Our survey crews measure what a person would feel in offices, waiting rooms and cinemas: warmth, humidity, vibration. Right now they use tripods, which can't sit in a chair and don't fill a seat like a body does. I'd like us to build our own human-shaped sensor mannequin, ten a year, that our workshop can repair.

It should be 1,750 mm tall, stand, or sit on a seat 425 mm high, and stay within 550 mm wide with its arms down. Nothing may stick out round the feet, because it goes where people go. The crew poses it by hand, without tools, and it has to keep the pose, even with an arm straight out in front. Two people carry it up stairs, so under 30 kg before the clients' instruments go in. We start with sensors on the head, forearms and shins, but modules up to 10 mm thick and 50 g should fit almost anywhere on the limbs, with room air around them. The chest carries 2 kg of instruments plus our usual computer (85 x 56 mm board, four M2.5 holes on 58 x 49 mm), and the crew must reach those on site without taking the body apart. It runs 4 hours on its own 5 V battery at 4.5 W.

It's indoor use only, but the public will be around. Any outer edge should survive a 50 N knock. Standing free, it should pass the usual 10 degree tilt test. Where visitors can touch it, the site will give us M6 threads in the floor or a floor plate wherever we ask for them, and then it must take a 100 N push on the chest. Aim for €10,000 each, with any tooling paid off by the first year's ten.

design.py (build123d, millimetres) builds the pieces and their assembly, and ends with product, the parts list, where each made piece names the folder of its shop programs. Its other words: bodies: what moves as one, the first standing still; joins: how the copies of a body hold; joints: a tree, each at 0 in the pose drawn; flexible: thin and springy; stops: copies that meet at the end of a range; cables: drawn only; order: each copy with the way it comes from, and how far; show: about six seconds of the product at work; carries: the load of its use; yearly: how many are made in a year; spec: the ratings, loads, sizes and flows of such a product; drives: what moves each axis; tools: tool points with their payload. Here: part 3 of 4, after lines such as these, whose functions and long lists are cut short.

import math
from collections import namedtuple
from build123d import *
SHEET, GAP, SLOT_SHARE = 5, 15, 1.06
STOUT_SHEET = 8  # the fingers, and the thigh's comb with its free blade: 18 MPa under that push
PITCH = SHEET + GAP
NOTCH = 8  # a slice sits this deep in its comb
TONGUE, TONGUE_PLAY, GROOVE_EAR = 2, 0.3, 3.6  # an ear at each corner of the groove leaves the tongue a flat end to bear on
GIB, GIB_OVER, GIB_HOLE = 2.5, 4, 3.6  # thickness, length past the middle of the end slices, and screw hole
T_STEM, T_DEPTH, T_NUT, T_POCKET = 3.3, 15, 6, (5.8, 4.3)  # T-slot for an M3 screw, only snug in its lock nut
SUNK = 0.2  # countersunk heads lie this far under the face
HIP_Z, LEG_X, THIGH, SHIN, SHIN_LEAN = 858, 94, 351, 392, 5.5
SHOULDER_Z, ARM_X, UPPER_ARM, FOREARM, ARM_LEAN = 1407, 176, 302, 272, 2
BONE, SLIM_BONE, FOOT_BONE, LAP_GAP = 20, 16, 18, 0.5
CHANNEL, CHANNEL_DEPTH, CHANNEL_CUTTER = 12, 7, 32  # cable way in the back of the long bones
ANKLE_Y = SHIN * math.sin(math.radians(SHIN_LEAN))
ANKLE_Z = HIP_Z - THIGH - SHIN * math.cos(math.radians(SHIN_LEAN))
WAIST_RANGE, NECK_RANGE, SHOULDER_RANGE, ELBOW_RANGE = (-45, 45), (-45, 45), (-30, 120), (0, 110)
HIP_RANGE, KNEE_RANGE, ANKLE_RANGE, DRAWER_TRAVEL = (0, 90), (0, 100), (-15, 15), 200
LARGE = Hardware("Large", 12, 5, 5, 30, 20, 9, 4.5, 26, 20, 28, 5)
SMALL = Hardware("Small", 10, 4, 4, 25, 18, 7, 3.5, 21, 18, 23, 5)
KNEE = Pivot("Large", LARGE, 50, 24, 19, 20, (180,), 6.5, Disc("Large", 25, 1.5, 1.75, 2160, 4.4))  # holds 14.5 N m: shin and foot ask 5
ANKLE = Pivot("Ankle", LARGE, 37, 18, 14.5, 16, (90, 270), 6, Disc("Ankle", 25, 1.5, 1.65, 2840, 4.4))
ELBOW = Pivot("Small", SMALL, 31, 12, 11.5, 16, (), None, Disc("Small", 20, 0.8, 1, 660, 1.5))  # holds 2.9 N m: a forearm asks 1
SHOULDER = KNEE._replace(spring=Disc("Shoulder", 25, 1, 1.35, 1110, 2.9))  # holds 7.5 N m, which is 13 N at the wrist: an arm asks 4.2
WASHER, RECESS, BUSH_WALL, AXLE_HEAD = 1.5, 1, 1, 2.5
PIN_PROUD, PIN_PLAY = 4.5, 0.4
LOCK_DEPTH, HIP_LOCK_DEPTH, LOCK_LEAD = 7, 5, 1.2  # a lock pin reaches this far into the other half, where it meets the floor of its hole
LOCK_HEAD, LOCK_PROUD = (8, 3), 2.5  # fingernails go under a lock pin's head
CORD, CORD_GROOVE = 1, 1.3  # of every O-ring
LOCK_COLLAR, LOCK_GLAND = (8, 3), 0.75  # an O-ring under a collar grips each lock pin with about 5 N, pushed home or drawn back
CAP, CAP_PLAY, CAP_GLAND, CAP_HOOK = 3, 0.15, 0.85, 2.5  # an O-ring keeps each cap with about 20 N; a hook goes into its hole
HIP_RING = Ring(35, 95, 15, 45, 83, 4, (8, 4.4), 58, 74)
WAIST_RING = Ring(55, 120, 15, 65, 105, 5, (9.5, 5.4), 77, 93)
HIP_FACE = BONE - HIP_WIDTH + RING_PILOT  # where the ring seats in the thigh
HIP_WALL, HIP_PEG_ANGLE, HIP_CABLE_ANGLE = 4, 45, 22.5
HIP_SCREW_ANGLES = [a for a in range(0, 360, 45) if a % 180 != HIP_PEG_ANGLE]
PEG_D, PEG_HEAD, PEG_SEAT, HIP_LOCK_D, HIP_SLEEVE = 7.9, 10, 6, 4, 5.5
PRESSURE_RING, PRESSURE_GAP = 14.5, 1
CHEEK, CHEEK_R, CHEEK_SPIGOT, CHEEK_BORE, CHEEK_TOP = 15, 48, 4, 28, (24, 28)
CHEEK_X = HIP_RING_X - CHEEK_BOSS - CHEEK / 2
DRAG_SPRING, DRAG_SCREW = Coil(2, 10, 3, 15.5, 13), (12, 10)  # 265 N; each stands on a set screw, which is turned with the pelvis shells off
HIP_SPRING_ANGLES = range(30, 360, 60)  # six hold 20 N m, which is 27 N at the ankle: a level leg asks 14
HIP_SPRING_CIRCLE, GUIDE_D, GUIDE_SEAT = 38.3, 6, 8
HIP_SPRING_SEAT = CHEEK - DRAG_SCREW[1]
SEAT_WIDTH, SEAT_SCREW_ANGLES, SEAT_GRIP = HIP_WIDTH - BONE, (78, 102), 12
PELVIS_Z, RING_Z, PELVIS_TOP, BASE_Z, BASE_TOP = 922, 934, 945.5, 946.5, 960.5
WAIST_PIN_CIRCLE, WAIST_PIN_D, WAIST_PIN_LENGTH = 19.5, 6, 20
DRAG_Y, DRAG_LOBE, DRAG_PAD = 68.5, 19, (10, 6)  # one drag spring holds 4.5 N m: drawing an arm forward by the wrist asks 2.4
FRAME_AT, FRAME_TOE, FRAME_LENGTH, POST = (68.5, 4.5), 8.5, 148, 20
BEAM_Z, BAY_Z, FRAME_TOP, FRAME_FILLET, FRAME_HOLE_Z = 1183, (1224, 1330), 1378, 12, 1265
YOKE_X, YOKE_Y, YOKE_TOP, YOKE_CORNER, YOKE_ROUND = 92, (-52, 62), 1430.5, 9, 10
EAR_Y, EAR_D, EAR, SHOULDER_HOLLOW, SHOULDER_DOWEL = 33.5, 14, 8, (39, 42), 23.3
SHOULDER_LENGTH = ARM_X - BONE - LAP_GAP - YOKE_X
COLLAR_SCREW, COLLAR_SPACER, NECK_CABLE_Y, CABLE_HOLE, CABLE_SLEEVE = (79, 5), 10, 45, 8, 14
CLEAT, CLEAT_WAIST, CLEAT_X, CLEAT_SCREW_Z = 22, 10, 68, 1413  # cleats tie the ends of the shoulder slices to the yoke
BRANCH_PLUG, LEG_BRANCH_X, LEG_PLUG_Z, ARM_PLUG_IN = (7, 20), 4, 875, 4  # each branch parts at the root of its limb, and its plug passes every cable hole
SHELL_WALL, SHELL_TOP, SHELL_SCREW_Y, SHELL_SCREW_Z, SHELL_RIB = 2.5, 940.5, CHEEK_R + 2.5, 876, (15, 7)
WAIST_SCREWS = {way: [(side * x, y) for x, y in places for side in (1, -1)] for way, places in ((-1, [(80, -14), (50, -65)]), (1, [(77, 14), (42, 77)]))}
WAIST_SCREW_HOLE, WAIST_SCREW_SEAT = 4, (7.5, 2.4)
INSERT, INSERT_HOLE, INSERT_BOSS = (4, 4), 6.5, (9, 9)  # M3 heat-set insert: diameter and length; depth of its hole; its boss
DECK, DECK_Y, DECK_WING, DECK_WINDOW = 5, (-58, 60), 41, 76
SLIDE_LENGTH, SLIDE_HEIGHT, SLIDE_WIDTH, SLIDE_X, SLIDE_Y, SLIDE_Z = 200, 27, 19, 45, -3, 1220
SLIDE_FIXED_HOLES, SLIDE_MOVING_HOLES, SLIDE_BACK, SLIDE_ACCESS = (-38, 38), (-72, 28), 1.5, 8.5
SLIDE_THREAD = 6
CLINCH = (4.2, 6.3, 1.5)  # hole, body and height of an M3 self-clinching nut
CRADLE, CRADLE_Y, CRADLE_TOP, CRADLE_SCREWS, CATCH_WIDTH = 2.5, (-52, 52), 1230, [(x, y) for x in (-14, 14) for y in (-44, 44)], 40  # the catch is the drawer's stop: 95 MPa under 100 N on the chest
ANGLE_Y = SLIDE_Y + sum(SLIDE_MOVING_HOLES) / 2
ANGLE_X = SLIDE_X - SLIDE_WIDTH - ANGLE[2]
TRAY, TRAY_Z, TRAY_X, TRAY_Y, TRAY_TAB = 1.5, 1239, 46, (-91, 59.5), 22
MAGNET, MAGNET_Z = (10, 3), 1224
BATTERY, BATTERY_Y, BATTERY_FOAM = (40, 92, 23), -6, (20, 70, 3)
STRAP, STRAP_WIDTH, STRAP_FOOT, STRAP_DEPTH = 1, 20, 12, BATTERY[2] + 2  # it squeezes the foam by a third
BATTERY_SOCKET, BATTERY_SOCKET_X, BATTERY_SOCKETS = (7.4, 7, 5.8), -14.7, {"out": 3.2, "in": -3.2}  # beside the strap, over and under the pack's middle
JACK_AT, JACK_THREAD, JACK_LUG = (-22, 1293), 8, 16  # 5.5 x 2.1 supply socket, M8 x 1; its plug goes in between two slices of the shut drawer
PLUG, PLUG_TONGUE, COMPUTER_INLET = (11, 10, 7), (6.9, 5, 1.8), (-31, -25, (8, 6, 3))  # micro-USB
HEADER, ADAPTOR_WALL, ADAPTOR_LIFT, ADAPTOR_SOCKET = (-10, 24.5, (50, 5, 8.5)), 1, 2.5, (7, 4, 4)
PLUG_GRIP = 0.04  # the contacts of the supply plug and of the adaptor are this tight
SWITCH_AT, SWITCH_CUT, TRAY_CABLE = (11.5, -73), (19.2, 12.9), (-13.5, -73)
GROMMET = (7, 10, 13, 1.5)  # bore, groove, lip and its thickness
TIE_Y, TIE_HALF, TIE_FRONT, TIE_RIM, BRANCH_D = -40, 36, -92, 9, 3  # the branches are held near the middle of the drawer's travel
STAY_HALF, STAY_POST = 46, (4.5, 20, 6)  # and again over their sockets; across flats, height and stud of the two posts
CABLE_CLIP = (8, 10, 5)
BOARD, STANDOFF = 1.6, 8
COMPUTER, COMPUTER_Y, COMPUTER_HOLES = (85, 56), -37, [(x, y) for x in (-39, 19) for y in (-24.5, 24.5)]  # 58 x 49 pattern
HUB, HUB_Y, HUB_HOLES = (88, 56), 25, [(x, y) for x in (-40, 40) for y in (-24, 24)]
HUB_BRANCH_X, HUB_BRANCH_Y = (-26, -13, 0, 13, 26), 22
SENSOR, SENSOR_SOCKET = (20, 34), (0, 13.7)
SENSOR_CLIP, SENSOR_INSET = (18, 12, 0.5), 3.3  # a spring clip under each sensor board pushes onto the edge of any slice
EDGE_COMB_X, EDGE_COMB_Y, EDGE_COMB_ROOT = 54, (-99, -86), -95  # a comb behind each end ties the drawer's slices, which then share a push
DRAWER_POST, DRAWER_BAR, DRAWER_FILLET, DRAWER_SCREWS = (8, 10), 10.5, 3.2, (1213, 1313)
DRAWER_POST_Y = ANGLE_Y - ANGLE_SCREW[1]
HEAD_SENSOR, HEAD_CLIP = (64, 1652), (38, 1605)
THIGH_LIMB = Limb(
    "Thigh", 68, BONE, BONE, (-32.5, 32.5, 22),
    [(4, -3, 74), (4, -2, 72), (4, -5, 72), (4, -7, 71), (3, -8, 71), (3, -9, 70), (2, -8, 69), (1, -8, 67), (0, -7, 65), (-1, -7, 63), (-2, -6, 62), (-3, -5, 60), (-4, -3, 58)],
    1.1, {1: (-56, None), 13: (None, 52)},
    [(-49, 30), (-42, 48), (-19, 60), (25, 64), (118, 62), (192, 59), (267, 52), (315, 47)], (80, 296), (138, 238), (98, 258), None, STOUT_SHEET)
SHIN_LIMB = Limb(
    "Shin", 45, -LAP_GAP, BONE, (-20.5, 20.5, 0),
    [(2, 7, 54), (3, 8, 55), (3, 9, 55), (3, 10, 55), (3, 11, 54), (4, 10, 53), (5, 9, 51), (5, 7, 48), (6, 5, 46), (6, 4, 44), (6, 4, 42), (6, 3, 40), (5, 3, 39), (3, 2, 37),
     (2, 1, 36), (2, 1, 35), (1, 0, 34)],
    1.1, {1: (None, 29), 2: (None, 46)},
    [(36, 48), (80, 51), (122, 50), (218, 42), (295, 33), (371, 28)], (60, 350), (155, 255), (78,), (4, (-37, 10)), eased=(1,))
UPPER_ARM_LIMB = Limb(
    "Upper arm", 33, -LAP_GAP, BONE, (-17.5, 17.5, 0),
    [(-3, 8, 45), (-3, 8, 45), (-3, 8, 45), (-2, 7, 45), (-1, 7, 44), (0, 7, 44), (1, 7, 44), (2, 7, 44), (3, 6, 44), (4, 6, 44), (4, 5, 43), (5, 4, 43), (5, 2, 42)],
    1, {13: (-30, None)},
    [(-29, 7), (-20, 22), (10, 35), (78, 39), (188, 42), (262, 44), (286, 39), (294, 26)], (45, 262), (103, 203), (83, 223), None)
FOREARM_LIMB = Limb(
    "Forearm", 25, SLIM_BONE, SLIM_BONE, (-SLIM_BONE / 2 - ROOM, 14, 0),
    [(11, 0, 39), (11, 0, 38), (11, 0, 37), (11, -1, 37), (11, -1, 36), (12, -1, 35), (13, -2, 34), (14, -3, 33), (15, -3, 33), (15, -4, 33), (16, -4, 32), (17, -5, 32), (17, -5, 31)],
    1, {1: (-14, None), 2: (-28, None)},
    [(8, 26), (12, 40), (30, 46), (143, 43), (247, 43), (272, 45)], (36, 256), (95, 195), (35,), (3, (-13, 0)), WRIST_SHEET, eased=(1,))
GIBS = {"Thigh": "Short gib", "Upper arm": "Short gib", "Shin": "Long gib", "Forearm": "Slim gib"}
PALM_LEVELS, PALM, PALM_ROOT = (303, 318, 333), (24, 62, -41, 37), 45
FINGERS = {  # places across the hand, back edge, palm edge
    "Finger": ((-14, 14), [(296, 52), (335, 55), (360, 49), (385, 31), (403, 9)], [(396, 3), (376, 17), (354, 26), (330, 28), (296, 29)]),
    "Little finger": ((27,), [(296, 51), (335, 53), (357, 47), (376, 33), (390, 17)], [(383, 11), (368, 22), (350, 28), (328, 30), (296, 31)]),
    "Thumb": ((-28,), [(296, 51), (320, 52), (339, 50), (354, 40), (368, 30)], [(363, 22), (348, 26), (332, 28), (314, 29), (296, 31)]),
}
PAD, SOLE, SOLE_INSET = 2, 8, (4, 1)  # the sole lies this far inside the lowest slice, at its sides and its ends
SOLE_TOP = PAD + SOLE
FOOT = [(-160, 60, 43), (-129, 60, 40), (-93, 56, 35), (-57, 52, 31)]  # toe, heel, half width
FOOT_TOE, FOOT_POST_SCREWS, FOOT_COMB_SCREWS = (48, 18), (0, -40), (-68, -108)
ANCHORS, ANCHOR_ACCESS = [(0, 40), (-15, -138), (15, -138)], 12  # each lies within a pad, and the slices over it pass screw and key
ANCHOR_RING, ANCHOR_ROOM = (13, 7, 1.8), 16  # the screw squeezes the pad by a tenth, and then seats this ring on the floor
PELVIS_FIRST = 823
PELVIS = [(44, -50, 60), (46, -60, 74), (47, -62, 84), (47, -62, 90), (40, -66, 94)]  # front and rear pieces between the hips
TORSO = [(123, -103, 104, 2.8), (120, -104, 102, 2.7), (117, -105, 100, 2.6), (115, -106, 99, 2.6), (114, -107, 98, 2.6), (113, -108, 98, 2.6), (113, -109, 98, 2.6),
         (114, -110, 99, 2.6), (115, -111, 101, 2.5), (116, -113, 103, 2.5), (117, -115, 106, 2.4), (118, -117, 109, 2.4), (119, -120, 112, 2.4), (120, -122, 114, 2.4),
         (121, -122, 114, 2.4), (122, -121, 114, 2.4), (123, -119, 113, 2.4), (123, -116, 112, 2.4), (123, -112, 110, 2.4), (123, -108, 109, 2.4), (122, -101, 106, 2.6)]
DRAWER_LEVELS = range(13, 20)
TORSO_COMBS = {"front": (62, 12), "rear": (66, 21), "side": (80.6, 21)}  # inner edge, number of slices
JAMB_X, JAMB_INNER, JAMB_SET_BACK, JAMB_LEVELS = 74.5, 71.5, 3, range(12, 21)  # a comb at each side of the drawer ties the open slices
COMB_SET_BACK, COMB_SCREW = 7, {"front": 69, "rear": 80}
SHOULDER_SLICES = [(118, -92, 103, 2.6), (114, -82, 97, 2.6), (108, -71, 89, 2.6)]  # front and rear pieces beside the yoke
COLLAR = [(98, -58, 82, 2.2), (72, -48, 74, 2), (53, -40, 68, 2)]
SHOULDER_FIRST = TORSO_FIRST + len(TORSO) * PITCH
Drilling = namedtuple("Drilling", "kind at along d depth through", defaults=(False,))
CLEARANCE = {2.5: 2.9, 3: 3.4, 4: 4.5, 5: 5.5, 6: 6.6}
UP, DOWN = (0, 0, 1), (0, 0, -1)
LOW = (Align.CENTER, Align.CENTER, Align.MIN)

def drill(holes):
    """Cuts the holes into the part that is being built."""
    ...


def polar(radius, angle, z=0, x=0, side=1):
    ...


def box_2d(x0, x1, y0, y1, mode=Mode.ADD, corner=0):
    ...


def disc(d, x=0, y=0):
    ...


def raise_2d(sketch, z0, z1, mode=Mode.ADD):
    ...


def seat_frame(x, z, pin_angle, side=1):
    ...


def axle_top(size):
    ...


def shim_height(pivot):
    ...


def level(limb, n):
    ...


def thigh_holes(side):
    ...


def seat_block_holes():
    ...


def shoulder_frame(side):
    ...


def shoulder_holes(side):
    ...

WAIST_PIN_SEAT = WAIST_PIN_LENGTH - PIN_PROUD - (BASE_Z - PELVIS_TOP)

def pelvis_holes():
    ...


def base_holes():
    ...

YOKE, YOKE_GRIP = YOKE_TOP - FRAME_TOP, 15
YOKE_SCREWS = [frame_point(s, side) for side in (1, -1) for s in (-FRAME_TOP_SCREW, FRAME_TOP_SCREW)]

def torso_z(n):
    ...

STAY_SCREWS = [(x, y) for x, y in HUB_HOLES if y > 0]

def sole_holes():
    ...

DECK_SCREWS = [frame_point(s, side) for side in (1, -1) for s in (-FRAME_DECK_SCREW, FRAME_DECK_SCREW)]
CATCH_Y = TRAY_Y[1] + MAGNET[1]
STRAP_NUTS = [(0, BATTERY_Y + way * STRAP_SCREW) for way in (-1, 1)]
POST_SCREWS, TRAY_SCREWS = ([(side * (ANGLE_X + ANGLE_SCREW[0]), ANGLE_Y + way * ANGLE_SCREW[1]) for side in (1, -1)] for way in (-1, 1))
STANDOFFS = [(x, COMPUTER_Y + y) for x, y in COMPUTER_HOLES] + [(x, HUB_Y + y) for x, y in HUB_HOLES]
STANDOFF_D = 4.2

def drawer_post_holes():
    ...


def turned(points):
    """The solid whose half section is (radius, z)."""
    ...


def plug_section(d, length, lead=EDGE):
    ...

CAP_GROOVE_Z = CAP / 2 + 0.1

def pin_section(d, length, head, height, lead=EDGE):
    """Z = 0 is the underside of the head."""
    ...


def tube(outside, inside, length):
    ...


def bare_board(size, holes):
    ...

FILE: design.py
def slide_member(moving):
    """A telescopic ball slide, 27 x 19 x 200; X = 0 is its fixed back and its moving back lies at -X.

    The fixed back has two M4 threads, and the moving back is screwed on from inside."""
    half, high, length = SLIDE_WIDTH / 2, SLIDE_HEIGHT / 2, SLIDE_LENGTH / 2
    with BuildPart() as part:
        with BuildSketch(Plane.XZ):
            if moving:
                box_2d(-SLIDE_WIDTH, -half - 1.5, -high, high, corner=2)
                box_2d(-half - 2, -half + 2, -6, 6)
                box_2d(-half + 1.1, -half + 3.4, -9.9, 9.9)
                box_2d(SLIDE_BACK - SLIDE_WIDTH, SLIDE_BACK + 2.7 - SLIDE_WIDTH, -4.5, 4.5, Mode.SUBTRACT)
            else:
                box_2d(-half - 1, 0, -high, high, corner=2)
                box_2d(-half - 2, -half + 2, -6.1, 6.1, Mode.SUBTRACT)
                box_2d(-half + 1, -half + 3.5, -10, 10, Mode.SUBTRACT)
        extrude(amount=length, both=True)
        drill([Drilling("drilled", (0, y, 0), (-1, 0, 0), d, depth) for y in SLIDE_MOVING_HOLES for d, depth in ((CLEARANCE[4], SLIDE_WIDTH), (SLIDE_ACCESS, SLIDE_WIDTH - SLIDE_BACK))])
        drill([Drilling("drilled", (0, y, 0), (-1, 0, 0), 4, SLIDE_THREAD) for y in SLIDE_FIXED_HOLES if not moving])
    return part.part


def make_fixed_slide():
    return slide_member(False)


def make_moving_slide():
    return slide_member(True)


def make_bush(size):
    """Z = 0 is the underside of the flange."""
    bore, outside, length = size.axle / 2 + 0.02, size.axle / 2 + BUSH_WALL, size.floor - BUSH_WALL
    return turned([(bore, -length), (outside - 0.3, -length), (outside, 0.5 - length), (outside, 0), (size.flange / 2, 0), (size.flange / 2, BUSH_WALL), (bore, BUSH_WALL)])


def make_shim(pivot):
    return tube(pivot.size.axle + 6, pivot.size.axle + 0.1, shim_height(pivot))


def make_disc_spring(pivot):
    """As fitted; it stands on its inner edge."""
    outside, thickness, height, r = pivot.spring.outside, pivot.spring.thickness, pivot.spring.fitted, pivot.size.axle / 2 + 0.1
    return turned([(r, 0), (r + 1, 0), (outside / 2, height - thickness), (outside / 2, height), (outside / 2 - 1, height), (r, thickness)])


def screw(d, length, head, socket):
    """head: the half section of the head, from the shank up to its top."""
    top = head[-1][1]
    with BuildPart() as part:
        add(turned([(0, -length), (0.4 * d, -length), (d / 2, 0.1 * d - length), *head, (0, top)]))
        with BuildSketch(Plane.XY.offset(top)):
            RegularPolygon(socket / 2, 6, major_radius=False)
        extrude(amount=-0.35 * d, mode=Mode.SUBTRACT)
    return part.part


def make_cap_screw(d, length):
    head, socket = {4: (7, 3), 5: (8.5, 4)}[d]
    return screw(d, length, [(d / 2, 0), (head / 2, 0), (head / 2, 0.9 * d), (head / 2 - 0.1 * d, d)], socket)


def make_countersunk_screw(d, length):
    return screw(d, length, [(d / 2, -0.62 * d), (1.12 * d, 0)], {3: 2, 4: 2.5, 5: 3}[d])


def make_button_screw(d, length):
    r, h = 0.95 * d, 0.55 * d
    return screw(d, length, [(d / 2, 0), (r, 0), (r, 0.15 * h), (0.9 * r, 0.4 * h), (0.45 * r, h)], {2.5: 1.5, 3: 2, 4: 2.5, 5: 3}[d])


def make_set_screw():
    d, length = DRAG_SCREW
    return screw(d, length, [(d / 2, 0)], 6)


def make_lock_nut():
    with BuildPart() as part:
        with BuildSketch():
            RegularPolygon(5.5 / 2, 6, major_radius=False)
            Circle(3 / 2, mode=Mode.SUBTRACT)
        extrude(amount=2.4)
        add(turned([(1.5, 2.4), (2.6, 2.4), (2.2, 4), (1.5, 4)]))
    return part.part


def make_clinch_nut():
    hole, body, height = CLINCH
    return turned([(1.5, -0.9), (hole / 2, -0.9), (hole / 2, 0), (body / 2, 0), (body / 2, height), (1.5, height)])


NYLON = {3: (7, 3.2, 0.5), 4: (9, 4.3, 0.8)}


def make_nylon_washer(d):
    return tube(*NYLON[d])


def make_dowel(d, length):
    return turned([(0, 0), (0.4 * d, 0), (d / 2, 0.1 * d), (d / 2, length - 0.1 * d), (0.4 * d, length), (0, length)])


LOCK_PINS = {"Large": (LARGE.pin - 0.06, LOCK_PROUD + BONE + LAP_GAP + LOCK_DEPTH), "Small": (LARGE.pin - 0.06, LOCK_PROUD + FOOT_BONE + LAP_GAP + LOCK_DEPTH),
             "Hip": (HIP_LOCK_D - 0.06, LOCK_PROUD + BONE - HIP_FACE + HIP_RING.width + WASHER + HIP_LOCK_DEPTH)}


def make_lock_pin(kind):
    return turned(pin_section(*LOCK_PINS[kind], *LOCK_HEAD, LOCK_LEAD))


def make_lock_collar(pin):
    return tube(LOCK_COLLAR[0], pin + 0.2, LOCK_COLLAR[1])


O_RINGS = {**{f"Lock O-ring {pin}": pin - 0.2 for pin in (HIP_LOCK_D, LARGE.pin)}, **{f"{size.name} cap O-ring": size.cap - 2 * CORD for size in (LARGE, SMALL)}}


def make_o_ring(name):
    with BuildPart() as part:
        Torus((O_RINGS[name] + CORD) / 2, CORD / 2)
    return part.part


def make_standoff():
    return tube(STANDOFF_D, 2.5, STANDOFF)


def make_stay_post():
    flats, height, stud = STAY_POST
    with BuildPart() as part:
        with BuildSketch():
            RegularPolygon(flats / 2, 6, major_radius=False)
        extrude(amount=height)
        raise_2d(disc(2.5), 0, -stud)
        raise_2d(disc(2.5), height, height - STANDOFF, Mode.SUBTRACT)
    return part.part


def make_collar_spacer():
    return tube(7, 3.2, COLLAR_SPACER)


def make_magnet():
    return turned(plug_section(*MAGNET, 0.15))


def make_cable_sleeve():
    """Z = 0 is its outer end."""
    return turned([(BRANCH_D / 2, 0), (CABLE_HOLE / 2 + 0.1, 0), (CABLE_HOLE / 2 + 0.1, -CABLE_SLEEVE), (BRANCH_D / 2, -CABLE_SLEEVE)])


def make_branch_plug():
    return tube(BRANCH_PLUG[0], BRANCH_D, BRANCH_PLUG[1])


def make_cable_clip():
    """The cable runs along Y, half the clip's height over its sticky base."""
    width, length, height = CABLE_CLIP
    with BuildPart() as part:
        with BuildSketch(Plane.XZ):
            box_2d(-width / 2, width / 2, 0, 1)
            box_2d(-height / 2, height / 2, 0, height, corner=1)
            add(disc(BRANCH_D, 0, height / 2), mode=Mode.SUBTRACT)
            box_2d(-0.35 * BRANCH_D, 0.35 * BRANCH_D, height / 2, height, Mode.SUBTRACT)
        extrude(amount=length / 2, both=True)
    return part.part


def make_sensor_clip():
    """X = 0 is the inside of its bend, and Z = 0 its sticky back."""
    depth, width, strip = SENSOR_CLIP
    jaw = [(x, z - strip - SHEET) for x, z in ((0, -0.6), (0.8 * depth, 0.4), (depth, -1))]
    with BuildPart() as part:
        with BuildSketch(Plane.XZ):
            Polygon((-strip, 0), (depth, 0), (depth, -strip), (0, -strip), *jaw, *[(x, z - strip) for x, z in jaw[::-1]], (-strip, jaw[0][1]), align=None)
        extrude(amount=width / 2, both=True)
    return part.part


def make_grommet():
    bore, groove, lip = (d / 2 for d in GROMMET[:3])
    low, high = -GROMMET[3], TRAY + GROMMET[3]
    return turned([(bore, low), (lip - 1, low), (lip, 0), (groove, 0), (groove, TRAY), (lip, TRAY), (lip - 1, high), (bore, high)])


def make_insert():
    """Z = 0 is its top."""
    outside, length = INSERT
    return turned([(1.5, -length), (outside / 2, -length), (outside / 2, 0), (1.5, 0)])


def make_anchor_ring():
    return tube(*ANCHOR_RING)


def make_battery_foam():
    with BuildPart() as part:
        Box(*BATTERY_FOAM, align=LOW)
    return part.part


def make_computer_plug():
    """Y = 0 is the mouth of its socket; the lead leaves upward."""
    with BuildPart() as part:
        Box(*PLUG, align=(Align.CENTER, Align.MAX, Align.CENTER))
        Box(*PLUG_TONGUE, align=(Align.CENTER, Align.MIN, Align.CENTER))
    return part.part


def make_bus_adaptor():
    """It covers all 40 pins of the computer's header; Z = 0 is its underside."""
    length, width, height = HEADER[2]
    with BuildPart() as part:
        Box(length + 2 * ADAPTOR_WALL, width + 2 * ADAPTOR_WALL, height, align=LOW)
        Box(length, width - PLUG_GRIP, height - ADAPTOR_LIFT, align=LOW, mode=Mode.SUBTRACT)
        with Locations((0, 0, height)):
            Box(*ADAPTOR_SOCKET, align=LOW)
    return part.part


def make_jack():
    """Z = 0 is the underside of its flange."""
    return turned([(0, -13), (3.25, -13), (3.25, -8), (JACK_THREAD / 2, -8), (JACK_THREAD / 2, 0), (5, 0), (5, 2), (2.8, 2), (2.8, -8), (1, -8), (1, 1), (0, 1)])


def make_switch():
    with BuildPart() as part:
        Box(21, 15, 2, align=LOW)
        with Locations((0, 0, 2)):
            Box(16, 10, 3, align=LOW)
        with Locations((0, 0, -11)):
            Box(19, 12.7, 11, align=LOW)
        with Locations((-3.5, 0, -17), (3.5, 0, -17)):
            Box(0.8, 4.8, 6, align=LOW)
    return part.part


def make_battery():
    with BuildPart() as part:
        Box(*BATTERY, align=LOW)
        fillet(part.edges().filter_by(Axis.Y), 8)
        with Locations([(BATTERY_SOCKET_X, -BATTERY[1] / 2, BATTERY[2] / 2 + z) for z in BATTERY_SOCKETS.values()]):
            Box(*BATTERY_SOCKET, align=(Align.CENTER, Align.MAX, Align.CENTER))
    return part.part


INLET_MOUTH = (COMPUTER_INLET[0], -COMPUTER[1] / 2, BOARD + COMPUTER_INLET[2][2] / 2)


def make_computer():
    with BuildPart() as part:
        add(bare_board(COMPUTER, COMPUTER_HOLES))
        for x, y, size in ((33, -18, (19, 16, 13.5)), (34, 1, (17, 13, 15.5)), (34, 19, (17, 13, 15.5)), HEADER, (-14, 2, (14, 14, 2.4)), (-10, -22, (15, 12, 6)), COMPUTER_INLET):
            with Locations((x, y, BOARD)):  # network and USB sockets, pin header, processor, screen and supply sockets
                Box(*size, align=LOW)
        with Locations(INLET_MOUTH):
            Box(*PLUG_TONGUE[:2], PLUG_TONGUE[2] - PLUG_GRIP, align=(Align.CENTER, Align.MIN, Align.CENTER), mode=Mode.SUBTRACT)
    return part.part


# ================================================================ where every copy goes, and in what order
PLACES, BODIES, JOINS, JOINTS, STOPS, CABLES, BOUGHT = {}, {"pelvis": []}, [], [], [], [], {}
FLIP = Rot(180, 0, 0)
HAND = {1: "Left", -1: "Right"}
LOCK_PULL = LOCK_DEPTH + 1  # drawn back this far, a lock pin frees its joint


def fit(piece, body, place):
    """Places one more copy of a piece on a body, and gives its name."""
    PLACES.setdefault(piece, []).append(place)
    BODIES.setdefault(body, []).append(name := f"{piece}-{len(PLACES[piece])}")
    return name


def placed(piece, shape):
    return [place * shape for place in PLACES[piece]]


def point(place, *at):
    return [round(v, 3) for v in (place * Pos(*at)).position]


def toward(place, *along):
    return [round(v, 6) for v in (place * Pos(*along)).position - place.position]


def put(copies, way=UP, travel=30):
    return {"put": [copies] if isinstance(copies, str) else list(copies), "from": list(way), "travel": travel}


def thread_on(copy, place, *moves):
    """A step of several straight moves, given in the coordinates of the place."""
    return {"put": [copy], "path": [toward(place, *move) for move in moves]}


def group(name, first, *steps):
    return {"group": name, "steps": [{"put": [first]}, *steps]}


def stand(piece, body, places, travel=30):
    """The step that brings copies in along their own Z."""
    return put([fit(piece, body, place) for place in places], toward(places[0], *UP), travel)


def mouth(place, hole, out=0):
    """The place at a hole's mouth, with Z pointing out of it."""
    return place * Location(Plane(hole.at, z_dir=-Vector(hole.along))) * Pos(0, 0, out)


def screws(standard, d, length, body, places, travel=0, locked=False):
    name = {"ISO4762": "Cap", "ISO10642": "Countersunk", "ISO7380": "Button"}[standard] + f" screw M{d}x{length}" + ", thread lock" * locked
    BOUGHT[name] = {"bought": f"{standard} M{d}x{length}", "finish": "zinc steel"}
    return stand(name, body, places, travel or length + 5)


def washered_screws(d, length, body, places):
    """Button screws that bear on acrylic."""
    return [stand(f"Nylon washer M{d}", body, places, 10), screws("ISO7380", d, length, body, [place * Pos(0, 0, NYLON[d][2]) for place in places])]


def by_path(step, *moves):
    return {"put": step["put"], "path": [list(move) for move in moves]}


def fixed(step, host, how):
    """The step, whose copies are joined to the host."""
    JOINS.extend([copy, host, how] for copy in step["put"])
    return step


def sunk_screws(d, length, body, place, holes):
    return screws("ISO10642", d, length, body, [mouth(place, h, -SUNK) for h in holes if h.kind == "sunk" and h.d == d])


def dowel(d, length, body, place, host):
    """An m6 pin, pressed to the floor of its seat."""
    BOUGHT[name := f"Dowel {d}x{length}"] = {"bought": f"hardened dowel pin ISO 8734 {d} x {length}, 60 HRC", "material": "bearing steel 100Cr6", "finish": "steel",
                                             "grams": round(0.0061 * d * d * length, 1)}
    return fixed(stand(name, body, [place], length + 2), host, "press")


def slot_nuts(body, places, across):
    """Nuts in T-slots; each place lies on the comb's edge, with Z into the slot and X square to the sheet."""
    return put([fit("Lock nut M3", body, place * Pos(0, 0, T_NUT)) for place in places], across, 12)


def hinge(name, on, moves, place, axis, span, holds, stop, **more):
    JOINTS.append({"name": name, "type": "hinge", "on": on, "moves": moves, "at": point(place, 0, 0, 0), "axis": list(axis), "range": list(span), "holds_by": holds, **more})
    STOPS.extend({"joint": name, "at": end, "between": stop} for end in span)


def gland_steps(pin, body, faces, host):
    """An O-ring goes into each hole whose mouth is one of the faces, and a collar is bonded in over it."""
    return [stand(f"Lock O-ring {pin}", body, [face * Pos(0, 0, -LOCK_COLLAR[1] - CORD_GROOVE / 2) for face in faces], 6),
            fixed(stand(f"Lock collar {pin}", body, [face * Pos(0, 0, -LOCK_COLLAR[1]) for face in faces], 6), host, "glue")]


def lock_pin(joint, kind, on, face, o_ring):
    """The pin goes into the hole whose mouth is the place named face."""
    name, length, place = f"{joint} lock", LOCK_PINS[kind][1], face * Pos(0, 0, LOCK_PROUD)
    step = stand(f"{kind} lock pin", name, [place], length + 2)
    JOINTS.append({"name": name, "type": "slide", "on": on, "moves": name, "at": point(place, 0, 0, 0), "axis": toward(place, *UP), "range": [0, length + 2],
                   "comes_out": True, "holds_by": [o_ring, first(step)]})
    return step


def lock_places(pivot, frame, depth):
    """Places on the axes of a pivot's lock pins, this far into the seat half, with Z toward the pins' heads."""
    return [frame * Pos(*polar(pivot.pin_circle, a, -depth)) * FLIP for a in pivot.locks]


def sleeve_step(body, places, host):
    return fixed(stand("Cable sleeve", body, places, CABLE_SLEEVE + 2), host, "press")


def seat_steps(pivot, frame, body, host):
    """Stop pin and friction washer go onto the seat half first."""
    return [dowel(pivot.size.pin, pivot.pin_length, body, frame * Pos(pivot.pin_circle, 0, PIN_PROUD - pivot.pin_length), host),
            stand(f"{pivot.name} friction washer", body, [frame * Pos(0, 0, -RECESS)], 10)]


def bush_step(pivot, frame, body, host):
    return fixed(stand(f"{pivot.size.name} bush", body, [frame * Pos(0, 0, pivot.size.floor)], 70), host, "press")


def axle_steps(pivot, frame, body):
    """Shim, two disc springs rim to rim, axle and screw close the pivot."""
    size, z, spring = pivot.size, pivot.size.floor + BUSH_WALL, f"{pivot.spring.name} disc spring"
    return [stand(f"{pivot.spring.name} shim", body, [frame * Pos(0, 0, z)], 60), stand(spring, body, [frame * Pos(0, 0, z + shim_height(pivot))], 60),
            put(fit(spring, body, frame * Pos(0, 0, axle_top(size) - AXLE_HEAD) * FLIP), toward(frame, *UP), 60), stand(f"{size.name} axle", body, [frame], 70),
            screws("ISO10642", size.screw, size.screw_length, body, [frame * Pos(0, 0, axle_top(size) - SUNK)], locked=True)]


def cap_steps(pivot, frame, body, host, turn=0):
    """The O-ring is stretched into the cap's groove, and is squeezed between that and the bore."""
    name, place = f"{pivot.size.name} cap", frame * Pos(0, 0, LAP_GAP + BONE - CAP) * Rot(0, 0, turn)
    lid, ring = fit(name, body, place), fit(f"{name} O-ring", body, place * Pos(0, 0, CAP_GROOVE_Z))
    JOINS.extend([ring, other, "press"] for other in (lid, host))
    return [group(lid.lower(), lid, {"put": [ring], "in_place": "opened"}), put(f"@{lid.lower()}", toward(place, *UP), 8)]


def first(step):
    return step["put"][0]


def sensor_steps(body, place, host, x, y, turn):
    """A clip is stuck under the board's edge at x, y, turned so far; the two then push onto a slice, between its neighbours."""
    clip_at = place * Pos(x, y, 0) * Rot(0, 0, turn) * Pos(-SENSOR_INSET, 0, 0)
    board, clip = fit("Sensor board", body, place), fit("Sensor clip", body, clip_at)
    JOINS.extend([[clip, board, "glue"], [clip, host, "clamp"]])
    return [group(f"{body} sensor", board, put(clip, toward(place, *DOWN), 10)), put(f"@{body} sensor", toward(clip_at, -1, 0, 0), 45)]


def bone_place(frame, side):
    return frame * Location(Plane((0, 0, 0), x_dir=DOWN, z_dir=(side, 0, 0)))


def comb_place(frame, side, y=0, sheet=SHEET):
    return frame * Location(Plane((0, y + side * sheet / 2, 0), x_dir=DOWN, z_dir=(0, -side, 0)))


def slice_place(frame, side, down):
    return frame * Pos(0, 0, -down - side * SHEET / 2) * Rot(0, 0 if side > 0 else 180, 0)


def sensor_place(limb, frame, side):
    n, (x, y) = limb.sensor
    return frame * Pos(side * x, y, SHEET / 2 + SENSOR_CLIP[2] - level(limb, n))


def cable_seat(limb):
    """The face on which the cable runs down the back of a bone."""
    return BONE / 2 - CHANNEL_DEPTH if limb.depth == BONE else limb.depth / 2

def limb_steps(limb, frame, side, body, host):
    """The slices are threaded onto their comb and cemented; the stack goes over the bone from below and into its groove, and the gib follows."""
    comb, count = fit(f"{limb.name} comb", body, comb_place(frame, side, 0, limb.sheet)), len(limb.rows)
    hand, steps, sensor = limb is FOREARM_LIMB, [], []
    for n in range(count, 0, -1) if hand else range(1, count + 1):
        JOINS.append([copy := fit(f"{limb.name} slice {n}", body, slice_place(frame, side, level(limb, n))), comb, "glue"])
        if limb.sensor and limb.sensor[0] == n:
            sensor = sensor_steps(body, sensor_place(limb, frame, side), copy, -side * SENSOR[0] / 2, 0, 90 - 90 * side)
        steps.append(thread_on(copy, frame, (side * (limb.depth + 0.2), 0, 0), (0, 0, level(limb, n) + 5 if hand else level(limb, n) - limb.edge[-1][0] - 10)))
    if hand:
        palms = [fit("Palm slice", body, slice_place(frame, side, down)) for down in PALM_LEVELS]
        fingers = [fit(name, body, comb_place(frame, side, y, STOUT_SHEET)) for name, (places, _, _) in FINGERS.items() for y in places]
        JOINS.extend([palm, other, "glue"] for palm in palms for other in [comb] + fingers)
        steps += [put(palms, (side, 0, 0), 45), put(fingers, (-side, 0, 0), 45)]
    gib_at = bone_place(frame, side) * Pos(0, 0, limb.face - limb.depth - GIB)
    clips = [frame * Pos(side * (limb.face - limb.depth / 2), cable_seat(limb), -down) * Rot(-90, 0, 0) for down in limb.clips]
    return [fixed(stand("Cable clip", body, clips, 12), host, "glue"), group(f"{body} slices", comb, *steps),
            thread_on(f"@{body} slices", frame, (side * (TONGUE + 0.2), 0, 0), (0, 0, -500)),
            put(fit(GIBS[limb.name], body, gib_at * Pos(limb.first, 0, 0)), toward(frame, *DOWN), 420),
            screws("ISO7380", 3, 8, body, [gib_at * Pos(x, 0, 0) * FLIP for x in limb.screws]), *sensor]


def foot_steps(side, body):
    floor = Pos(side * (LEG_X + FOOT_BONE / 2), ANKLE_Y, 0)
    sole_at, top, post_at = floor * Pos(0, 0, PAD), floor * Pos(0, 0, SOLE_TOP), bone_place(Pos(side * LEG_X, ANKLE_Y, ANKLE_Z), side)
    sole, post = fit("Sole", body, sole_at), fit(f"{HAND[side]} foot post", body, post_at)
    comb = fit("Foot comb", body, top * Location(Plane.YZ.offset(-SHEET / 2)))
    slices = [fit(f"Foot slice {n}", body, top * Pos(0, 0, (n - 1) * PITCH)) for n in range(1, len(FOOT) + 1)]
    pads = [fit(name, body, floor) for name in ("Toe pad", "Heel pad")]
    JOINS.extend([[copy, comb, "glue"] for copy in slices] + [[pad, sole, "glue"] for pad in pads])
    stack = group(f"{body} slices", comb, put(slices[0], DOWN, 20), *[thread_on(copy, top, (0, -NOTCH - 12, 0), (0, 0, 80)) for copy in slices[1:]],
                  slot_nuts(body, [top * Pos(0, y, 0) for y in FOOT_COMB_SCREWS], (1, 0, 0)))
    rings = fixed(put([fit("Anchor ring", body, sole_at * Pos(x, y, -ANCHOR_RING[2])) for x, y in ANCHORS], DOWN, 10), sole, "glue")
    return post, post_at, [sole, put(post), sunk_screws(4, 20, body, sole_at, sole_holes()), stack, put(f"@{body} slices", UP, 140),
                           sunk_screws(3, 20, body, sole_at, sole_holes()), put(pads, DOWN, 10), rings]


def leg_group(side):
    hand = HAND[side].lower()
    thigh_body, shin_body, foot_body, out, inward = f"{hand} thigh", f"{hand} shin", f"{hand} foot", (side, 0, 0), (-side, 0, 0)
    hip_frame, knee_frame = Pos(side * LEG_X, 0, HIP_Z), Pos(side * LEG_X, 0, HIP_Z - THIGH) * Rot(SHIN_LEAN, 0, 0)
    thigh_at, shin_at = bone_place(hip_frame, side), bone_place(knee_frame, side)
    thigh, shin = fit(f"{HAND[side]} thigh", thigh_body, thigh_at), fit(f"{HAND[side]} shin", shin_body, shin_at)
    ring, circle = HIP_RING, HIP_RING.outer_circle / 2
    knee, block_at = thigh_at * Location(seat_frame(THIGH, 0, 180)), thigh_at * Pos(0, 0, -SEAT_WIDTH / 2) * Rot(90 - 90 * side, 0, 0)
    hip_lock, knee_locks = thigh_at * Pos(*polar(circle, HIP_PEG_ANGLE + 180, BONE, side=side)), lock_places(KNEE, knee, BONE)
    steps = [*(hip_gland := gland_steps(HIP_LOCK_D, thigh_body, [hip_lock], thigh)), *(knee_gland := gland_steps(LARGE.pin, thigh_body, knee_locks, thigh)),
             put(fit("Seat block", thigh_body, block_at), (0, 1, 0)), *[screws("ISO4762", 4, 20, thigh_body, [mouth(block_at, hole)], 50) for hole in seat_block_holes()],
             sleeve_step(thigh_body, [mouth(thigh_at, thigh_holes(side)[-1], -0.3)], thigh), *limb_steps(THIGH_LIMB, hip_frame, side, thigh_body, thigh)]

    # Hip: the outer race turns with the thigh, and the sprung pressure ring brakes it.
    race_at = thigh_at * Pos(0, 0, HIP_FACE) * FLIP
    on_race = lambda angle, z: race_at * Pos(*polar(circle, angle, z, side=-side))
    seat = ring.width - ring.counterbore[1]
    races = [fit("Hip ring outer race", thigh_body, race_at), fit("Hip ring inner race", "pelvis", race_at)]
    steps += [put(races, inward, 10), screws("ISO4762", ring.screw, 18, thigh_body, [on_race(a, seat) for a in HIP_SCREW_ANGLES]),
              peg := stand("Hip stop peg", thigh_body, [on_race(HIP_PEG_ANGLE, seat)]), stand("Hip lock sleeve", thigh_body, [on_race(HIP_PEG_ANGLE + 180, seat)]),
              washer := stand("Hip friction washer", thigh_body, [race_at * Pos(0, 0, ring.width) * Rot(0, 0, -side * HIP_PEG_ANGLE)], 10)]
    cheek_at = bone_place(Pos(side * (CHEEK_X + CHEEK / 2), 0, HIP_Z), side)
    cheek = fit("Hip cheek", "pelvis", cheek_at)
    spring_seats = [cheek_at * Pos(*polar(HIP_SPRING_CIRCLE, a, -HIP_SPRING_SEAT)) for a in HIP_SPRING_ANGLES]
    steps += [group(f"{hand} cheek", cheek, *[dowel(GUIDE_D, 16, "pelvis", cheek_at * Pos(*polar(HIP_SPRING_CIRCLE, a, -GUIDE_SEAT)), cheek) for a in (0, 180)],
                    pressure := stand("Hip pressure ring", "pelvis", [cheek_at * Pos(0, 0, PRESSURE_GAP)]),
                    dowel(4, 10, "pelvis", Pos(side * CHEEK_X, 0, PELVIS_Z - 5), cheek)),
              put(f"@{hand} cheek", inward, 20),
              screws("ISO4762", ring.screw, 40, "pelvis", [cheek_at * Pos(*polar(ring.inner_circle / 2, a, -CHEEK)) * FLIP for a in range(0, 360, 45)]),
              put([fit("Drag spring", "pelvis", place) for place in spring_seats], inward),
              stand("Drag screw", "pelvis", [place * Pos(0, 0, -DRAG_SCREW[1]) * FLIP for place in spring_seats], 12)]
    hinge(f"{hand} hip", "pelvis", thigh_body, hip_frame, (-1, 0, 0), HIP_RANGE, [first(washer), first(pressure)], [first(peg), first(pressure)],
          after={f"{hand} hip lock": LOCK_PULL, f"{hand} knee lock": LOCK_PULL, f"{hand} knee": 60})
    steps.append(lock_pin(f"{hand} hip", "Hip", thigh_body, hip_lock, first(hip_gland[0])))

    post, post_at, foot = foot_steps(side, foot_body)
    ankle = post_at * Location(seat_frame(0, 0, 0))
    ankle_locks = lock_places(ANKLE, ankle, FOOT_BONE)
    steps += [*(knee_seat := seat_steps(KNEE, knee, thigh_body, thigh)),
              group(shin_body, shin, bush_step(KNEE, knee, shin_body, shin), bush_step(ANKLE, ankle, shin_body, shin), *limb_steps(SHIN_LIMB, knee_frame, side, shin_body, shin)),
              put(f"@{shin_body}", inward, 120), *axle_steps(KNEE, knee, thigh_body), *cap_steps(KNEE, knee, shin_body, shin, 180),
              group(foot_body, *foot, *(ankle_seat := seat_steps(ANKLE, ankle, foot_body, post)), *(ankle_glands := gland_steps(LARGE.pin, foot_body, ankle_locks, post))),
              put(f"@{foot_body}", out, 100), *axle_steps(ANKLE, ankle, foot_body), *cap_steps(ANKLE, ankle, shin_body, shin)]
    hinge(f"{hand} knee", thigh_body, shin_body, knee, (1, 0, 0), [end - SHIN_LEAN for end in KNEE_RANGE], [first(knee_seat[1]), shin], [first(knee_seat[0]), shin],
          after={f"{hand} hip lock": LOCK_PULL, f"{hand} knee lock": LOCK_PULL, f"{hand} hip": 60})
    hinge(f"{hand} ankle", shin_body, foot_body, ankle, (-1, 0, 0), ANKLE_RANGE, [first(ankle_seat[1]), shin], [first(ankle_seat[0]), shin],
          after={f"{hand} hip lock": LOCK_PULL, f"{hand} ankle front lock": LOCK_PULL, f"{hand} ankle rear lock": LOCK_PULL, f"{hand} hip": 60})
    steps.append(lock_pin(f"{hand} knee", "Large", thigh_body, knee_locks[0], first(knee_gland[0])))
    steps += [lock_pin(f"{hand} ankle {'front' if face.position.Y < ANKLE_Y else 'rear'}", "Small", foot_body, face, o_ring) for face, o_ring in zip(ankle_locks, ankle_glands[0]["put"])]
    return group(f"{hand} leg", thigh, *steps)


def arm_frames(side):
    shoulder = Pos(side * ARM_X, 0, SHOULDER_Z) * Rot(ARM_LEAN, 0, 0)
    return shoulder, shoulder * Pos(0, 0, -UPPER_ARM)


def arm_steps(side, yoke):
    hand, out, inward = HAND[side].lower(), (side, 0, 0), (-side, 0, 0)
    upper_body, fore_body, (shoulder_at, elbow_at) = f"{hand} upper arm", f"{hand} forearm", arm_frames(side)
    upper_at, fore_at, block_at = bone_place(shoulder_at, side), bone_place(elbow_at, side), bone_place(Pos(side * (YOKE_X + SHOULDER_LENGTH), 0, SHOULDER_Z), side)
    upper, fore, block = fit(f"{HAND[side]} upper arm", upper_body, upper_at), fit("Forearm", fore_body, fore_at), fit(f"{HAND[side]} shoulder", "torso", block_at)
    shoulder, elbow = upper_at * Location(shoulder_frame(side)), fore_at * Location(seat_frame(0, 0, 0))
    locks = lock_places(SHOULDER, shoulder, BONE)
    arm = group(f"{hand} arm", upper, bush_step(ELBOW, elbow, upper_body, upper), *(gland := gland_steps(LARGE.pin, upper_body, locks, upper)),
                *limb_steps(UPPER_ARM_LIMB, shoulder_at, side, upper_body, upper), *(shoulder_seat := seat_steps(SHOULDER, shoulder, upper_body, upper)),
                group(f"{hand} shoulder", block, bush_step(SHOULDER, shoulder, "torso", block)),
                put(f"@{hand} shoulder", inward, 50), *axle_steps(SHOULDER, shoulder, upper_body), sleeve_step("torso", [mouth(block_at, shoulder_holes(side)[-1], -0.3)], block),
                group(fore_body, fore, *limb_steps(FOREARM_LIMB, elbow_at, side, fore_body, fore), *(elbow_seat := seat_steps(ELBOW, elbow, fore_body, fore))),
                thread_on(f"@{fore_body}", elbow_at, (side * (PIN_PROUD + 0.5), 0, 0), (0, 0, -60)), *axle_steps(ELBOW, elbow, fore_body), *cap_steps(ELBOW, elbow, upper_body, upper))
    hinge(f"{hand} shoulder", "torso", upper_body, shoulder, (-1, 0, 0), [end + ARM_LEAN for end in SHOULDER_RANGE], [first(shoulder_seat[1]), block], [first(shoulder_seat[0]), block],
          after={f"{hand} shoulder lock": LOCK_PULL})
    hinge(f"{hand} elbow", upper_body, fore_body, elbow, (-1, 0, 0), ELBOW_RANGE, [first(elbow_seat[1]), upper], [first(elbow_seat[0]), upper])
    return [dowel(4, 10, "torso", block_at * Pos(SHOULDER_DOWEL, 0, -SHOULDER_LENGTH - 5), yoke), stand("Branch plug", "torso", [block_at * Pos(0, 0, ARM_PLUG_IN - SHOULDER_LENGTH)]),
            arm, put(f"@{hand} arm", out, 60),
            screws("ISO7380", 5, 16, "torso", [block_at * Pos(0, y, EAR - SHOULDER_LENGTH) for y in (-EAR_Y, EAR_Y)]),
            lock_pin(f"{hand} shoulder", "Large", upper_body, locks[0], first(gland[0]))]


def pelvis_steps():
    plate_at, ring_at, ring = Pos(0, 0, PELVIS_Z), Pos(0, 0, RING_Z), WAIST_RING
    plate_copy = fit("Pelvis plate", "pelvis", plate_at)
    steps = [{"put": [plate_copy]}]
    for side in (1, -1):
        steps += [leg_group(side), put(f"@{HAND[side].lower()} leg", DOWN, 60)]
    steps += [sunk_screws(5, 20, "pelvis", plate_at, pelvis_holes()),
              put([fit("Waist ring outer race", "pelvis", ring_at), fit("Waist ring inner race", "torso", ring_at)]),
              screws("ISO4762", ring.screw, 20, "pelvis", [ring_at * Pos(*polar(ring.outer_circle / 2, a, ring.width - ring.counterbore[1])) for a in range(0, 360, 45)]),
              dowel(WAIST_PIN_D, WAIST_PIN_LENGTH, "pelvis", Pos(0, -WAIST_PIN_CIRCLE, PELVIS_TOP - WAIST_PIN_SEAT), plate_copy)]
    pin, pad_z = first(steps[-1]), BASE_Z - DRAG_PAD[1]
    spring_z = pad_z - DRAG_SPRING.fitted
    steps += [stand("Drag screw", "pelvis", [Pos(0, DRAG_Y, spring_z - DRAG_SCREW[1]) * FLIP], 12), stand("Drag spring", "pelvis", [Pos(0, DRAG_Y, spring_z)]),
              pad := stand("Drag pad", "pelvis", [Pos(0, DRAG_Y, pad_z)]),
              put([fit("Branch plug", "pelvis", Pos(side * LEG_BRANCH_X, 0, LEG_PLUG_Z)) for side in (1, -1)], (0, -1, 0), 70)]
    for way, name in ((-1, "Front"), (1, "Rear")):
        shell, waist = fit(f"{name} pelvis shell", "pelvis", Pos()), fit(f"{name} waist slice", "pelvis", Pos(0, 0, SHELL_TOP))
        inserts = fixed(stand("Insert M3", "pelvis", [Pos(x, y, SHELL_TOP) for x, y in WAIST_SCREWS[way]], 10), shell, "press")
        waist_screws = washered_screws(3, 8, "pelvis", [Pos(x, y, SHELL_TOP + SHEET - WAIST_SCREW_SEAT[1]) for x, y in WAIST_SCREWS[way]])
        slices = [fit(f"{name} pelvis slice {n}", "pelvis", Pos(0, 0, PELVIS_FIRST + (n - 1) * PITCH - SHEET / 2)) for n in range(1, len(PELVIS) + 2)]
        JOINS.extend([copy, shell, "glue"] for copy in slices)
        combs = [fit("Pelvis comb", "pelvis", upright(-90))] if way < 0 else []
        JOINS.extend([copy, comb, "glue"] for comb in combs for copy in slices)
        steps += [group(f"{name.lower()} pelvis", shell, inserts, put(slices, (0, way, 0), 100), *[put(comb, (0, way, 0)) for comb in combs], put(waist), *waist_screws),
                  put(f"@{name.lower()} pelvis", (0, way, 0), 100),
                  screws("ISO7380", 3, 8, "pelvis", [Pos(x, way * SHELL_SCREW_Y, SHELL_SCREW_Z) * Rot(-90 * way, 0, 0) for x in (-CHEEK_X, CHEEK_X)], 50)]
    return steps, pin, first(pad)


def upright(turn):
    """The place of a comb that stands on the body's axis and points out at this angle from +x."""
    return Rot(0, 0, turn) * Pos(0, SHEET / 2, 0) * Rot(90, 0, 0)


def lying(z):
    return Pos(0, 0, z - SHEET / 2)


def trunk_steps(pin, pad):
    base_at, deck_at = Pos(0, 0, BASE_Z), Pos(0, 0, BEAM_Z - DECK)
    base, deck = fit("Waist plate", "torso", base_at), fit("Chest deck", "torso", deck_at)
    frames = [fit("Side frame", "torso", Pos(side * FRAME_AT[0], FRAME_AT[1], BASE_TOP) * Rot(0, 0, side * FRAME_TOE) * Pos(POST / 2, 0, 0) * Rot(0, -90, 0)) for side in (1, -1)]
    spine, belly = fit("Spine comb", "torso", upright(90)), fit("Belly comb", "torso", upright(-90))
    flanks = [fit("Flank comb", "torso", upright(turn)) for turn in (0, 180)]
    slices = [fit(f"Torso slice {n}", "torso", lying(torso_z(n))) for n in range(1, len(TORSO) + 1)]
    JOINS.extend([copy, comb, "glue"] for k, copy in enumerate(slices) for comb in [spine, *flanks] + [belly] * (k < TORSO_COMBS["front"][1]))
    jambs = [fit("Jamb comb", "torso", Pos(x, 0, 0) * upright(-90)) for x in (JAMB_X, -JAMB_X)]
    JOINS.extend([slices[n - 1], comb, "glue"] for n in JAMB_LEVELS for comb in jambs)
    cage = group("torso slices", spine, *[thread_on(copy, Pos(), (0, 32, 0), (0, 0, 430)) for copy in slices],
                 thread_on(belly, Pos(), (0, 50, 0), (0, 0, 430)), *[thread_on(comb, Pos(), (-side * 45, 0, 0), (0, 0, 430)) for comb, side in zip(flanks, (1, -1))],
                 *[thread_on(comb, Pos(), (0, 35, 0), (0, 0, 200)) for comb in jambs], slot_nuts("torso", [Pos(0, y, BASE_TOP) for y in (-COMB_SCREW["front"], COMB_SCREW["rear"])], (1, 0, 0)))
    trunk = group("trunk", deck, put(frames), screws("ISO4762", 4, 16, "torso", [deck_at * Pos(x, y, 0) * FLIP for x, y in DECK_SCREWS]), put(base, DOWN),
                  sunk_screws(5, 30, "torso", base_at, base_holes()), cage, put("@torso slices", UP, 430), sunk_screws(3, 25, "torso", base_at, base_holes()))
    hinge("waist", "pelvis", "torso", base_at, UP, WAIST_RANGE, [pad, base], [pin, base])
    return [trunk, put("@trunk", UP, 20), screws("ISO4762", 5, 25, "torso", [Pos(*polar(WAIST_RING.inner_circle / 2, a, BASE_TOP)) for a in range(0, 360, 45)])]


BOARD_Z = TRAY_Z + STANDOFF


def slide_steps():
    """Both slides, each with its angle, are screwed to the cradle from outside; the cradle then goes into the chest."""
    cradle, steps = fit("Slide cradle", "torso", Pos(0, 0, BEAM_Z)), []
    for side in (1, -1):
        slide_at, name = Pos(side * SLIDE_X, SLIDE_Y, SLIDE_Z) * Rot(0, 0 if side > 0 else 180, 0), f"{HAND[side].lower()} slide"
        across = lambda x, holes: [Pos(side * x, SLIDE_Y + y, SLIDE_Z) * Rot(0, 90 * side, 0) for y in holes]
        members = [fit("Slide fixed member", "torso", slide_at), fit("Slide moving member", "drawer", slide_at)]
        angle = fit("Tray angle", "drawer", Pos(side * ANGLE_X, ANGLE_Y, TRAY_Z) * Rot(0, 0, 0 if side > 0 else 180) * FLIP)
        steps += [group(name, angle, put(members, (side, 0, 0)), screws("ISO7380", 4, 6, "drawer", across(SLIDE_X - SLIDE_WIDTH + SLIDE_BACK, SLIDE_MOVING_HOLES), 30)),
                  put(f"@{name}", UP, 50), screws("ISO7380", 4, 8, "torso", across(SLIDE_X + CRADLE, SLIDE_FIXED_HOLES))]
    magnet = fixed(stand("Catch magnet", "torso", [Pos(0, CATCH_Y, MAGNET_Z) * Rot(90, 0, 0)], 10), cradle, "glue")
    return [group("slides", cradle, *steps, magnet), thread_on("@slides", Pos(), (0, 0, 2.8), (0, -230, 0)),
            screws("ISO7380", 4, 8, "torso", [Pos(x, y, BEAM_Z + CRADLE) for x, y in CRADLE_SCREWS])], first(magnet)


def drawer_steps():
    (slides, magnet), tray_at, ahead = slide_steps(), Pos(0, 0, TRAY_Z), (0, -1, 0)
    tray, battery_at = fit("Tray", "drawer", tray_at), tray_at * Pos(0, BATTERY_Y, 0)
    battery = fit("Battery pack", "drawer", battery_at * Pos(0, 0, -STRAP_DEPTH))
    drawer = group("drawer", tray, fixed(put([fit("Standoff", "drawer", tray_at * Pos(x, y, 0)) for x, y in STANDOFFS], DOWN, 10), tray, "press"),
                   fixed(stand("Clinch nut M3", "drawer", [tray_at * Pos(x, y, TRAY) for x, y in STRAP_NUTS], 10), tray, "press"),
                   fixed(stand("Rocker switch", "drawer", [tray_at * Pos(*SWITCH_AT, TRAY)]), tray, "snap"),
                   fixed(stand("Grommet", "drawer", [tray_at * Pos(*TRAY_CABLE, 0)], 10), tray, "snap"),
                   fixed(put(fit("Battery foam", "drawer", battery_at * Pos(0, 0, -BATTERY_FOAM[2])), DOWN), tray, "glue"),
                   put(battery, DOWN), put(fit("Battery strap", "drawer", battery_at), DOWN),
                   screws("ISO7380", 3, 5, "drawer", [tray_at * Pos(x, y, -STRAP) * FLIP for x, y in STRAP_NUTS]))
    post_at = tray_at * Pos(0, DRAWER_POST_Y + DRAWER_POST[1] / 2, TRAY) * Rot(90, 0, 0)
    post = fit("Drawer post", "drawer", post_at)
    comb, edges = fit("Drawer comb", "drawer", upright(-90)), [fit("Drawer edge comb", "drawer", Pos(x, 0, 0) * upright(-90)) for x in (EDGE_COMB_X, -EDGE_COMB_X)]
    slices = [fit(f"Drawer slice {k + 1}", "drawer", lying(torso_z(n))) for k, n in enumerate(DRAWER_LEVELS)]
    JOINS.extend([copy, other, "glue"] for copy in slices for other in [comb, *edges])
    front = group("drawer front", post, stand("Supply socket", "drawer", [mouth(post_at, drawer_post_holes()[-1])], 15), put(comb, ahead, 40),
                  *washered_screws(3, 12, "drawer", [Pos(SHEET / 2, DRAWER_POST_Y, z) * Rot(0, 90, 0) for z in DRAWER_SCREWS]),
                  put(slices, ahead, 40), put(edges, (0, 1, 0), 15))
    JOINTS.append({"name": "chest", "type": "slide", "on": "torso", "moves": "drawer", "at": [0, SLIDE_Y, SLIDE_Z], "axis": list(ahead), "range": [0, DRAWER_TRAVEL], "holds_by": [magnet, tray]})
    return [*slides, drawer, put("@drawer", ahead, 190), screws("ISO7380", 4, 6, "drawer", [tray_at * Pos(x, y, TRAY) for x, y in TRAY_SCREWS], 170), front, put("@drawer front", ahead, 60),
            by_path(screws("ISO4762", 4, 16, "drawer", [tray_at * Pos(x, y, TRAY + DRAWER_BAR) for x, y in POST_SCREWS]), (0, 0, 30), (0, 50, 0), (0, 0, 140)),
            *board_steps()]


STAY_Z, BRIDGE_Z = BOARD_Z + BOARD + STAY_POST[1], torso_z(len(TORSO)) + SHEET / 2
COMPUTER_AT = Pos(0, COMPUTER_Y, BOARD_Z)
ADAPTOR_AT = COMPUTER_AT * Pos(*HEADER[:2], BOARD + ADAPTOR_LIFT)


def board_steps():
    """The boards, the computer's two plugs, and what holds both ends of the branches' loop."""
    posts, top = [(x, HUB_Y + y) for x, y in STAY_SCREWS], BOARD_Z + BOARD
    computer, stay = stand("Computer", "drawer", [COMPUTER_AT], 170), stand("Cable stay", "drawer", [Pos(0, HUB_Y, STAY_Z)], 170)
    bridge = fixed(stand("Cable bridge", "torso", [Pos(0, 0, BRIDGE_Z)]), f"Torso slice {len(TORSO)}-1", "glue")
    return [computer, stand("Hub board", "drawer", [Pos(0, HUB_Y, BOARD_Z)], 170),
            screws("ISO7380", 2.5, 6, "drawer", [Pos(*at, top) for at in STANDOFFS if at not in posts], 170), stand("Stay post", "drawer", [Pos(*at, top) for at in posts], 170),
            fixed(by_path(put(fit("Computer plug", "drawer", COMPUTER_AT * Pos(*INLET_MOUTH))), (0, -PLUG_TONGUE[1] - 0.5, 0), (0, 0, 25), (0, 40, 0), (0, 0, 145)), first(computer), "press"),
            fixed(stand("Bus adaptor", "drawer", [ADAPTOR_AT], 170), first(computer), "press"),
            stay, screws("ISO7380", 2.5, 10, "drawer", [Pos(*at, STAY_Z + SHEET) for at in posts], 150),
            sleeve_step("drawer", [Pos(x, HUB_Y + HUB_BRANCH_Y, STAY_Z + SHEET) for x in HUB_BRANCH_X], first(stay)),
            bridge, sleeve_step("torso", [Pos(x, TIE_Y, BRIDGE_Z + SHEET) for x in HUB_BRANCH_X], first(bridge))]


def shoulder_steps():
    yoke_at = Pos(0, 0, FRAME_TOP)
    yoke = fit("Shoulder yoke", "torso", yoke_at)
    steps = [put(yoke), screws("ISO4762", 5, 30, "torso", [yoke_at * Pos(x, y, YOKE_GRIP) for x, y in YOKE_SCREWS]),
             sleeve_step("torso", [Pos(0, NECK_CABLE_Y, YOKE_TOP)], yoke), stand("Branch plug", "torso", [Pos(0, NECK_CABLE_Y, YOKE_TOP)]),
             *arm_steps(1, yoke), *arm_steps(-1, yoke)]
    nape, throat = fit("Nape comb", "torso", upright(90)), fit("Throat comb", "torso", upright(-90))
    rings = [fit(f"Collar slice {n + 1}", "torso", lying(SHOULDER_FIRST + (len(SHOULDER_SLICES) + n) * PITCH)) for n in range(len(COLLAR))]
    front, rear = ([fit(f"{name} shoulder slice {n + 1}", "torso", lying(SHOULDER_FIRST + n * PITCH)) for n in range(len(SHOULDER_SLICES))] for name in ("Front", "Rear"))
    JOINS.extend([[copy, nape, "glue"] for copy in rings + rear] + [[copy, throat, "glue"] for copy in rings + front])
    spacers = [Pos(side * COLLAR_SCREW[0], COLLAR_SCREW[1], YOKE_TOP) for side in (1, -1)]
    cleats_at = {way: [Pos(x, YOKE_Y[way > 0], SHOULDER_FIRST) * Rot(90, 0, 0) * Rot(0, 90 + 90 * way, 0) for x in (CLEAT_X, -CLEAT_X)] for way in (-1, 1)}
    cleats = {way: [fit("Shoulder cleat", "torso", place) for place in places] for way, places in cleats_at.items()}
    JOINS.extend([copy, cleat, "glue"] for way, slices in ((-1, front), (1, rear)) for copy in slices for cleat in cleats[way])
    collar = group("collar", nape, *[thread_on(copy, Pos(), (0, 25, 0), (0, 0, 70)) for copy in rings], thread_on(throat, Pos(), (0, 30, 0), (0, 0, -120)),
                   put(front, (0, -1, 0), 50), put(rear, (0, 1, 0), 50), *[put(copies, (0, -way, 0), 20) for way, copies in cleats.items()])
    cleat_screws = [step for places in cleats_at.values() for step in washered_screws(3, 12, "torso", [place * Pos(0, CLEAT_SCREW_Z - SHOULDER_FIRST, SHEET) for place in places])]
    return steps + [stand("Collar spacer", "torso", spacers), collar, put("@collar", UP, 70),
                    *washered_screws(3, 20, "torso", [place * Pos(0, 0, COLLAR_SPACER + SHEET) for place in spacers]), *cleat_screws], yoke


HEAD_FACE = Location(Plane.YZ.offset(SHEET / 2))
HEAD_SENSOR_AT = HEAD_FACE * Pos(*HEAD_SENSOR, SENSOR_CLIP[2]) * Rot(0, 0, 90)
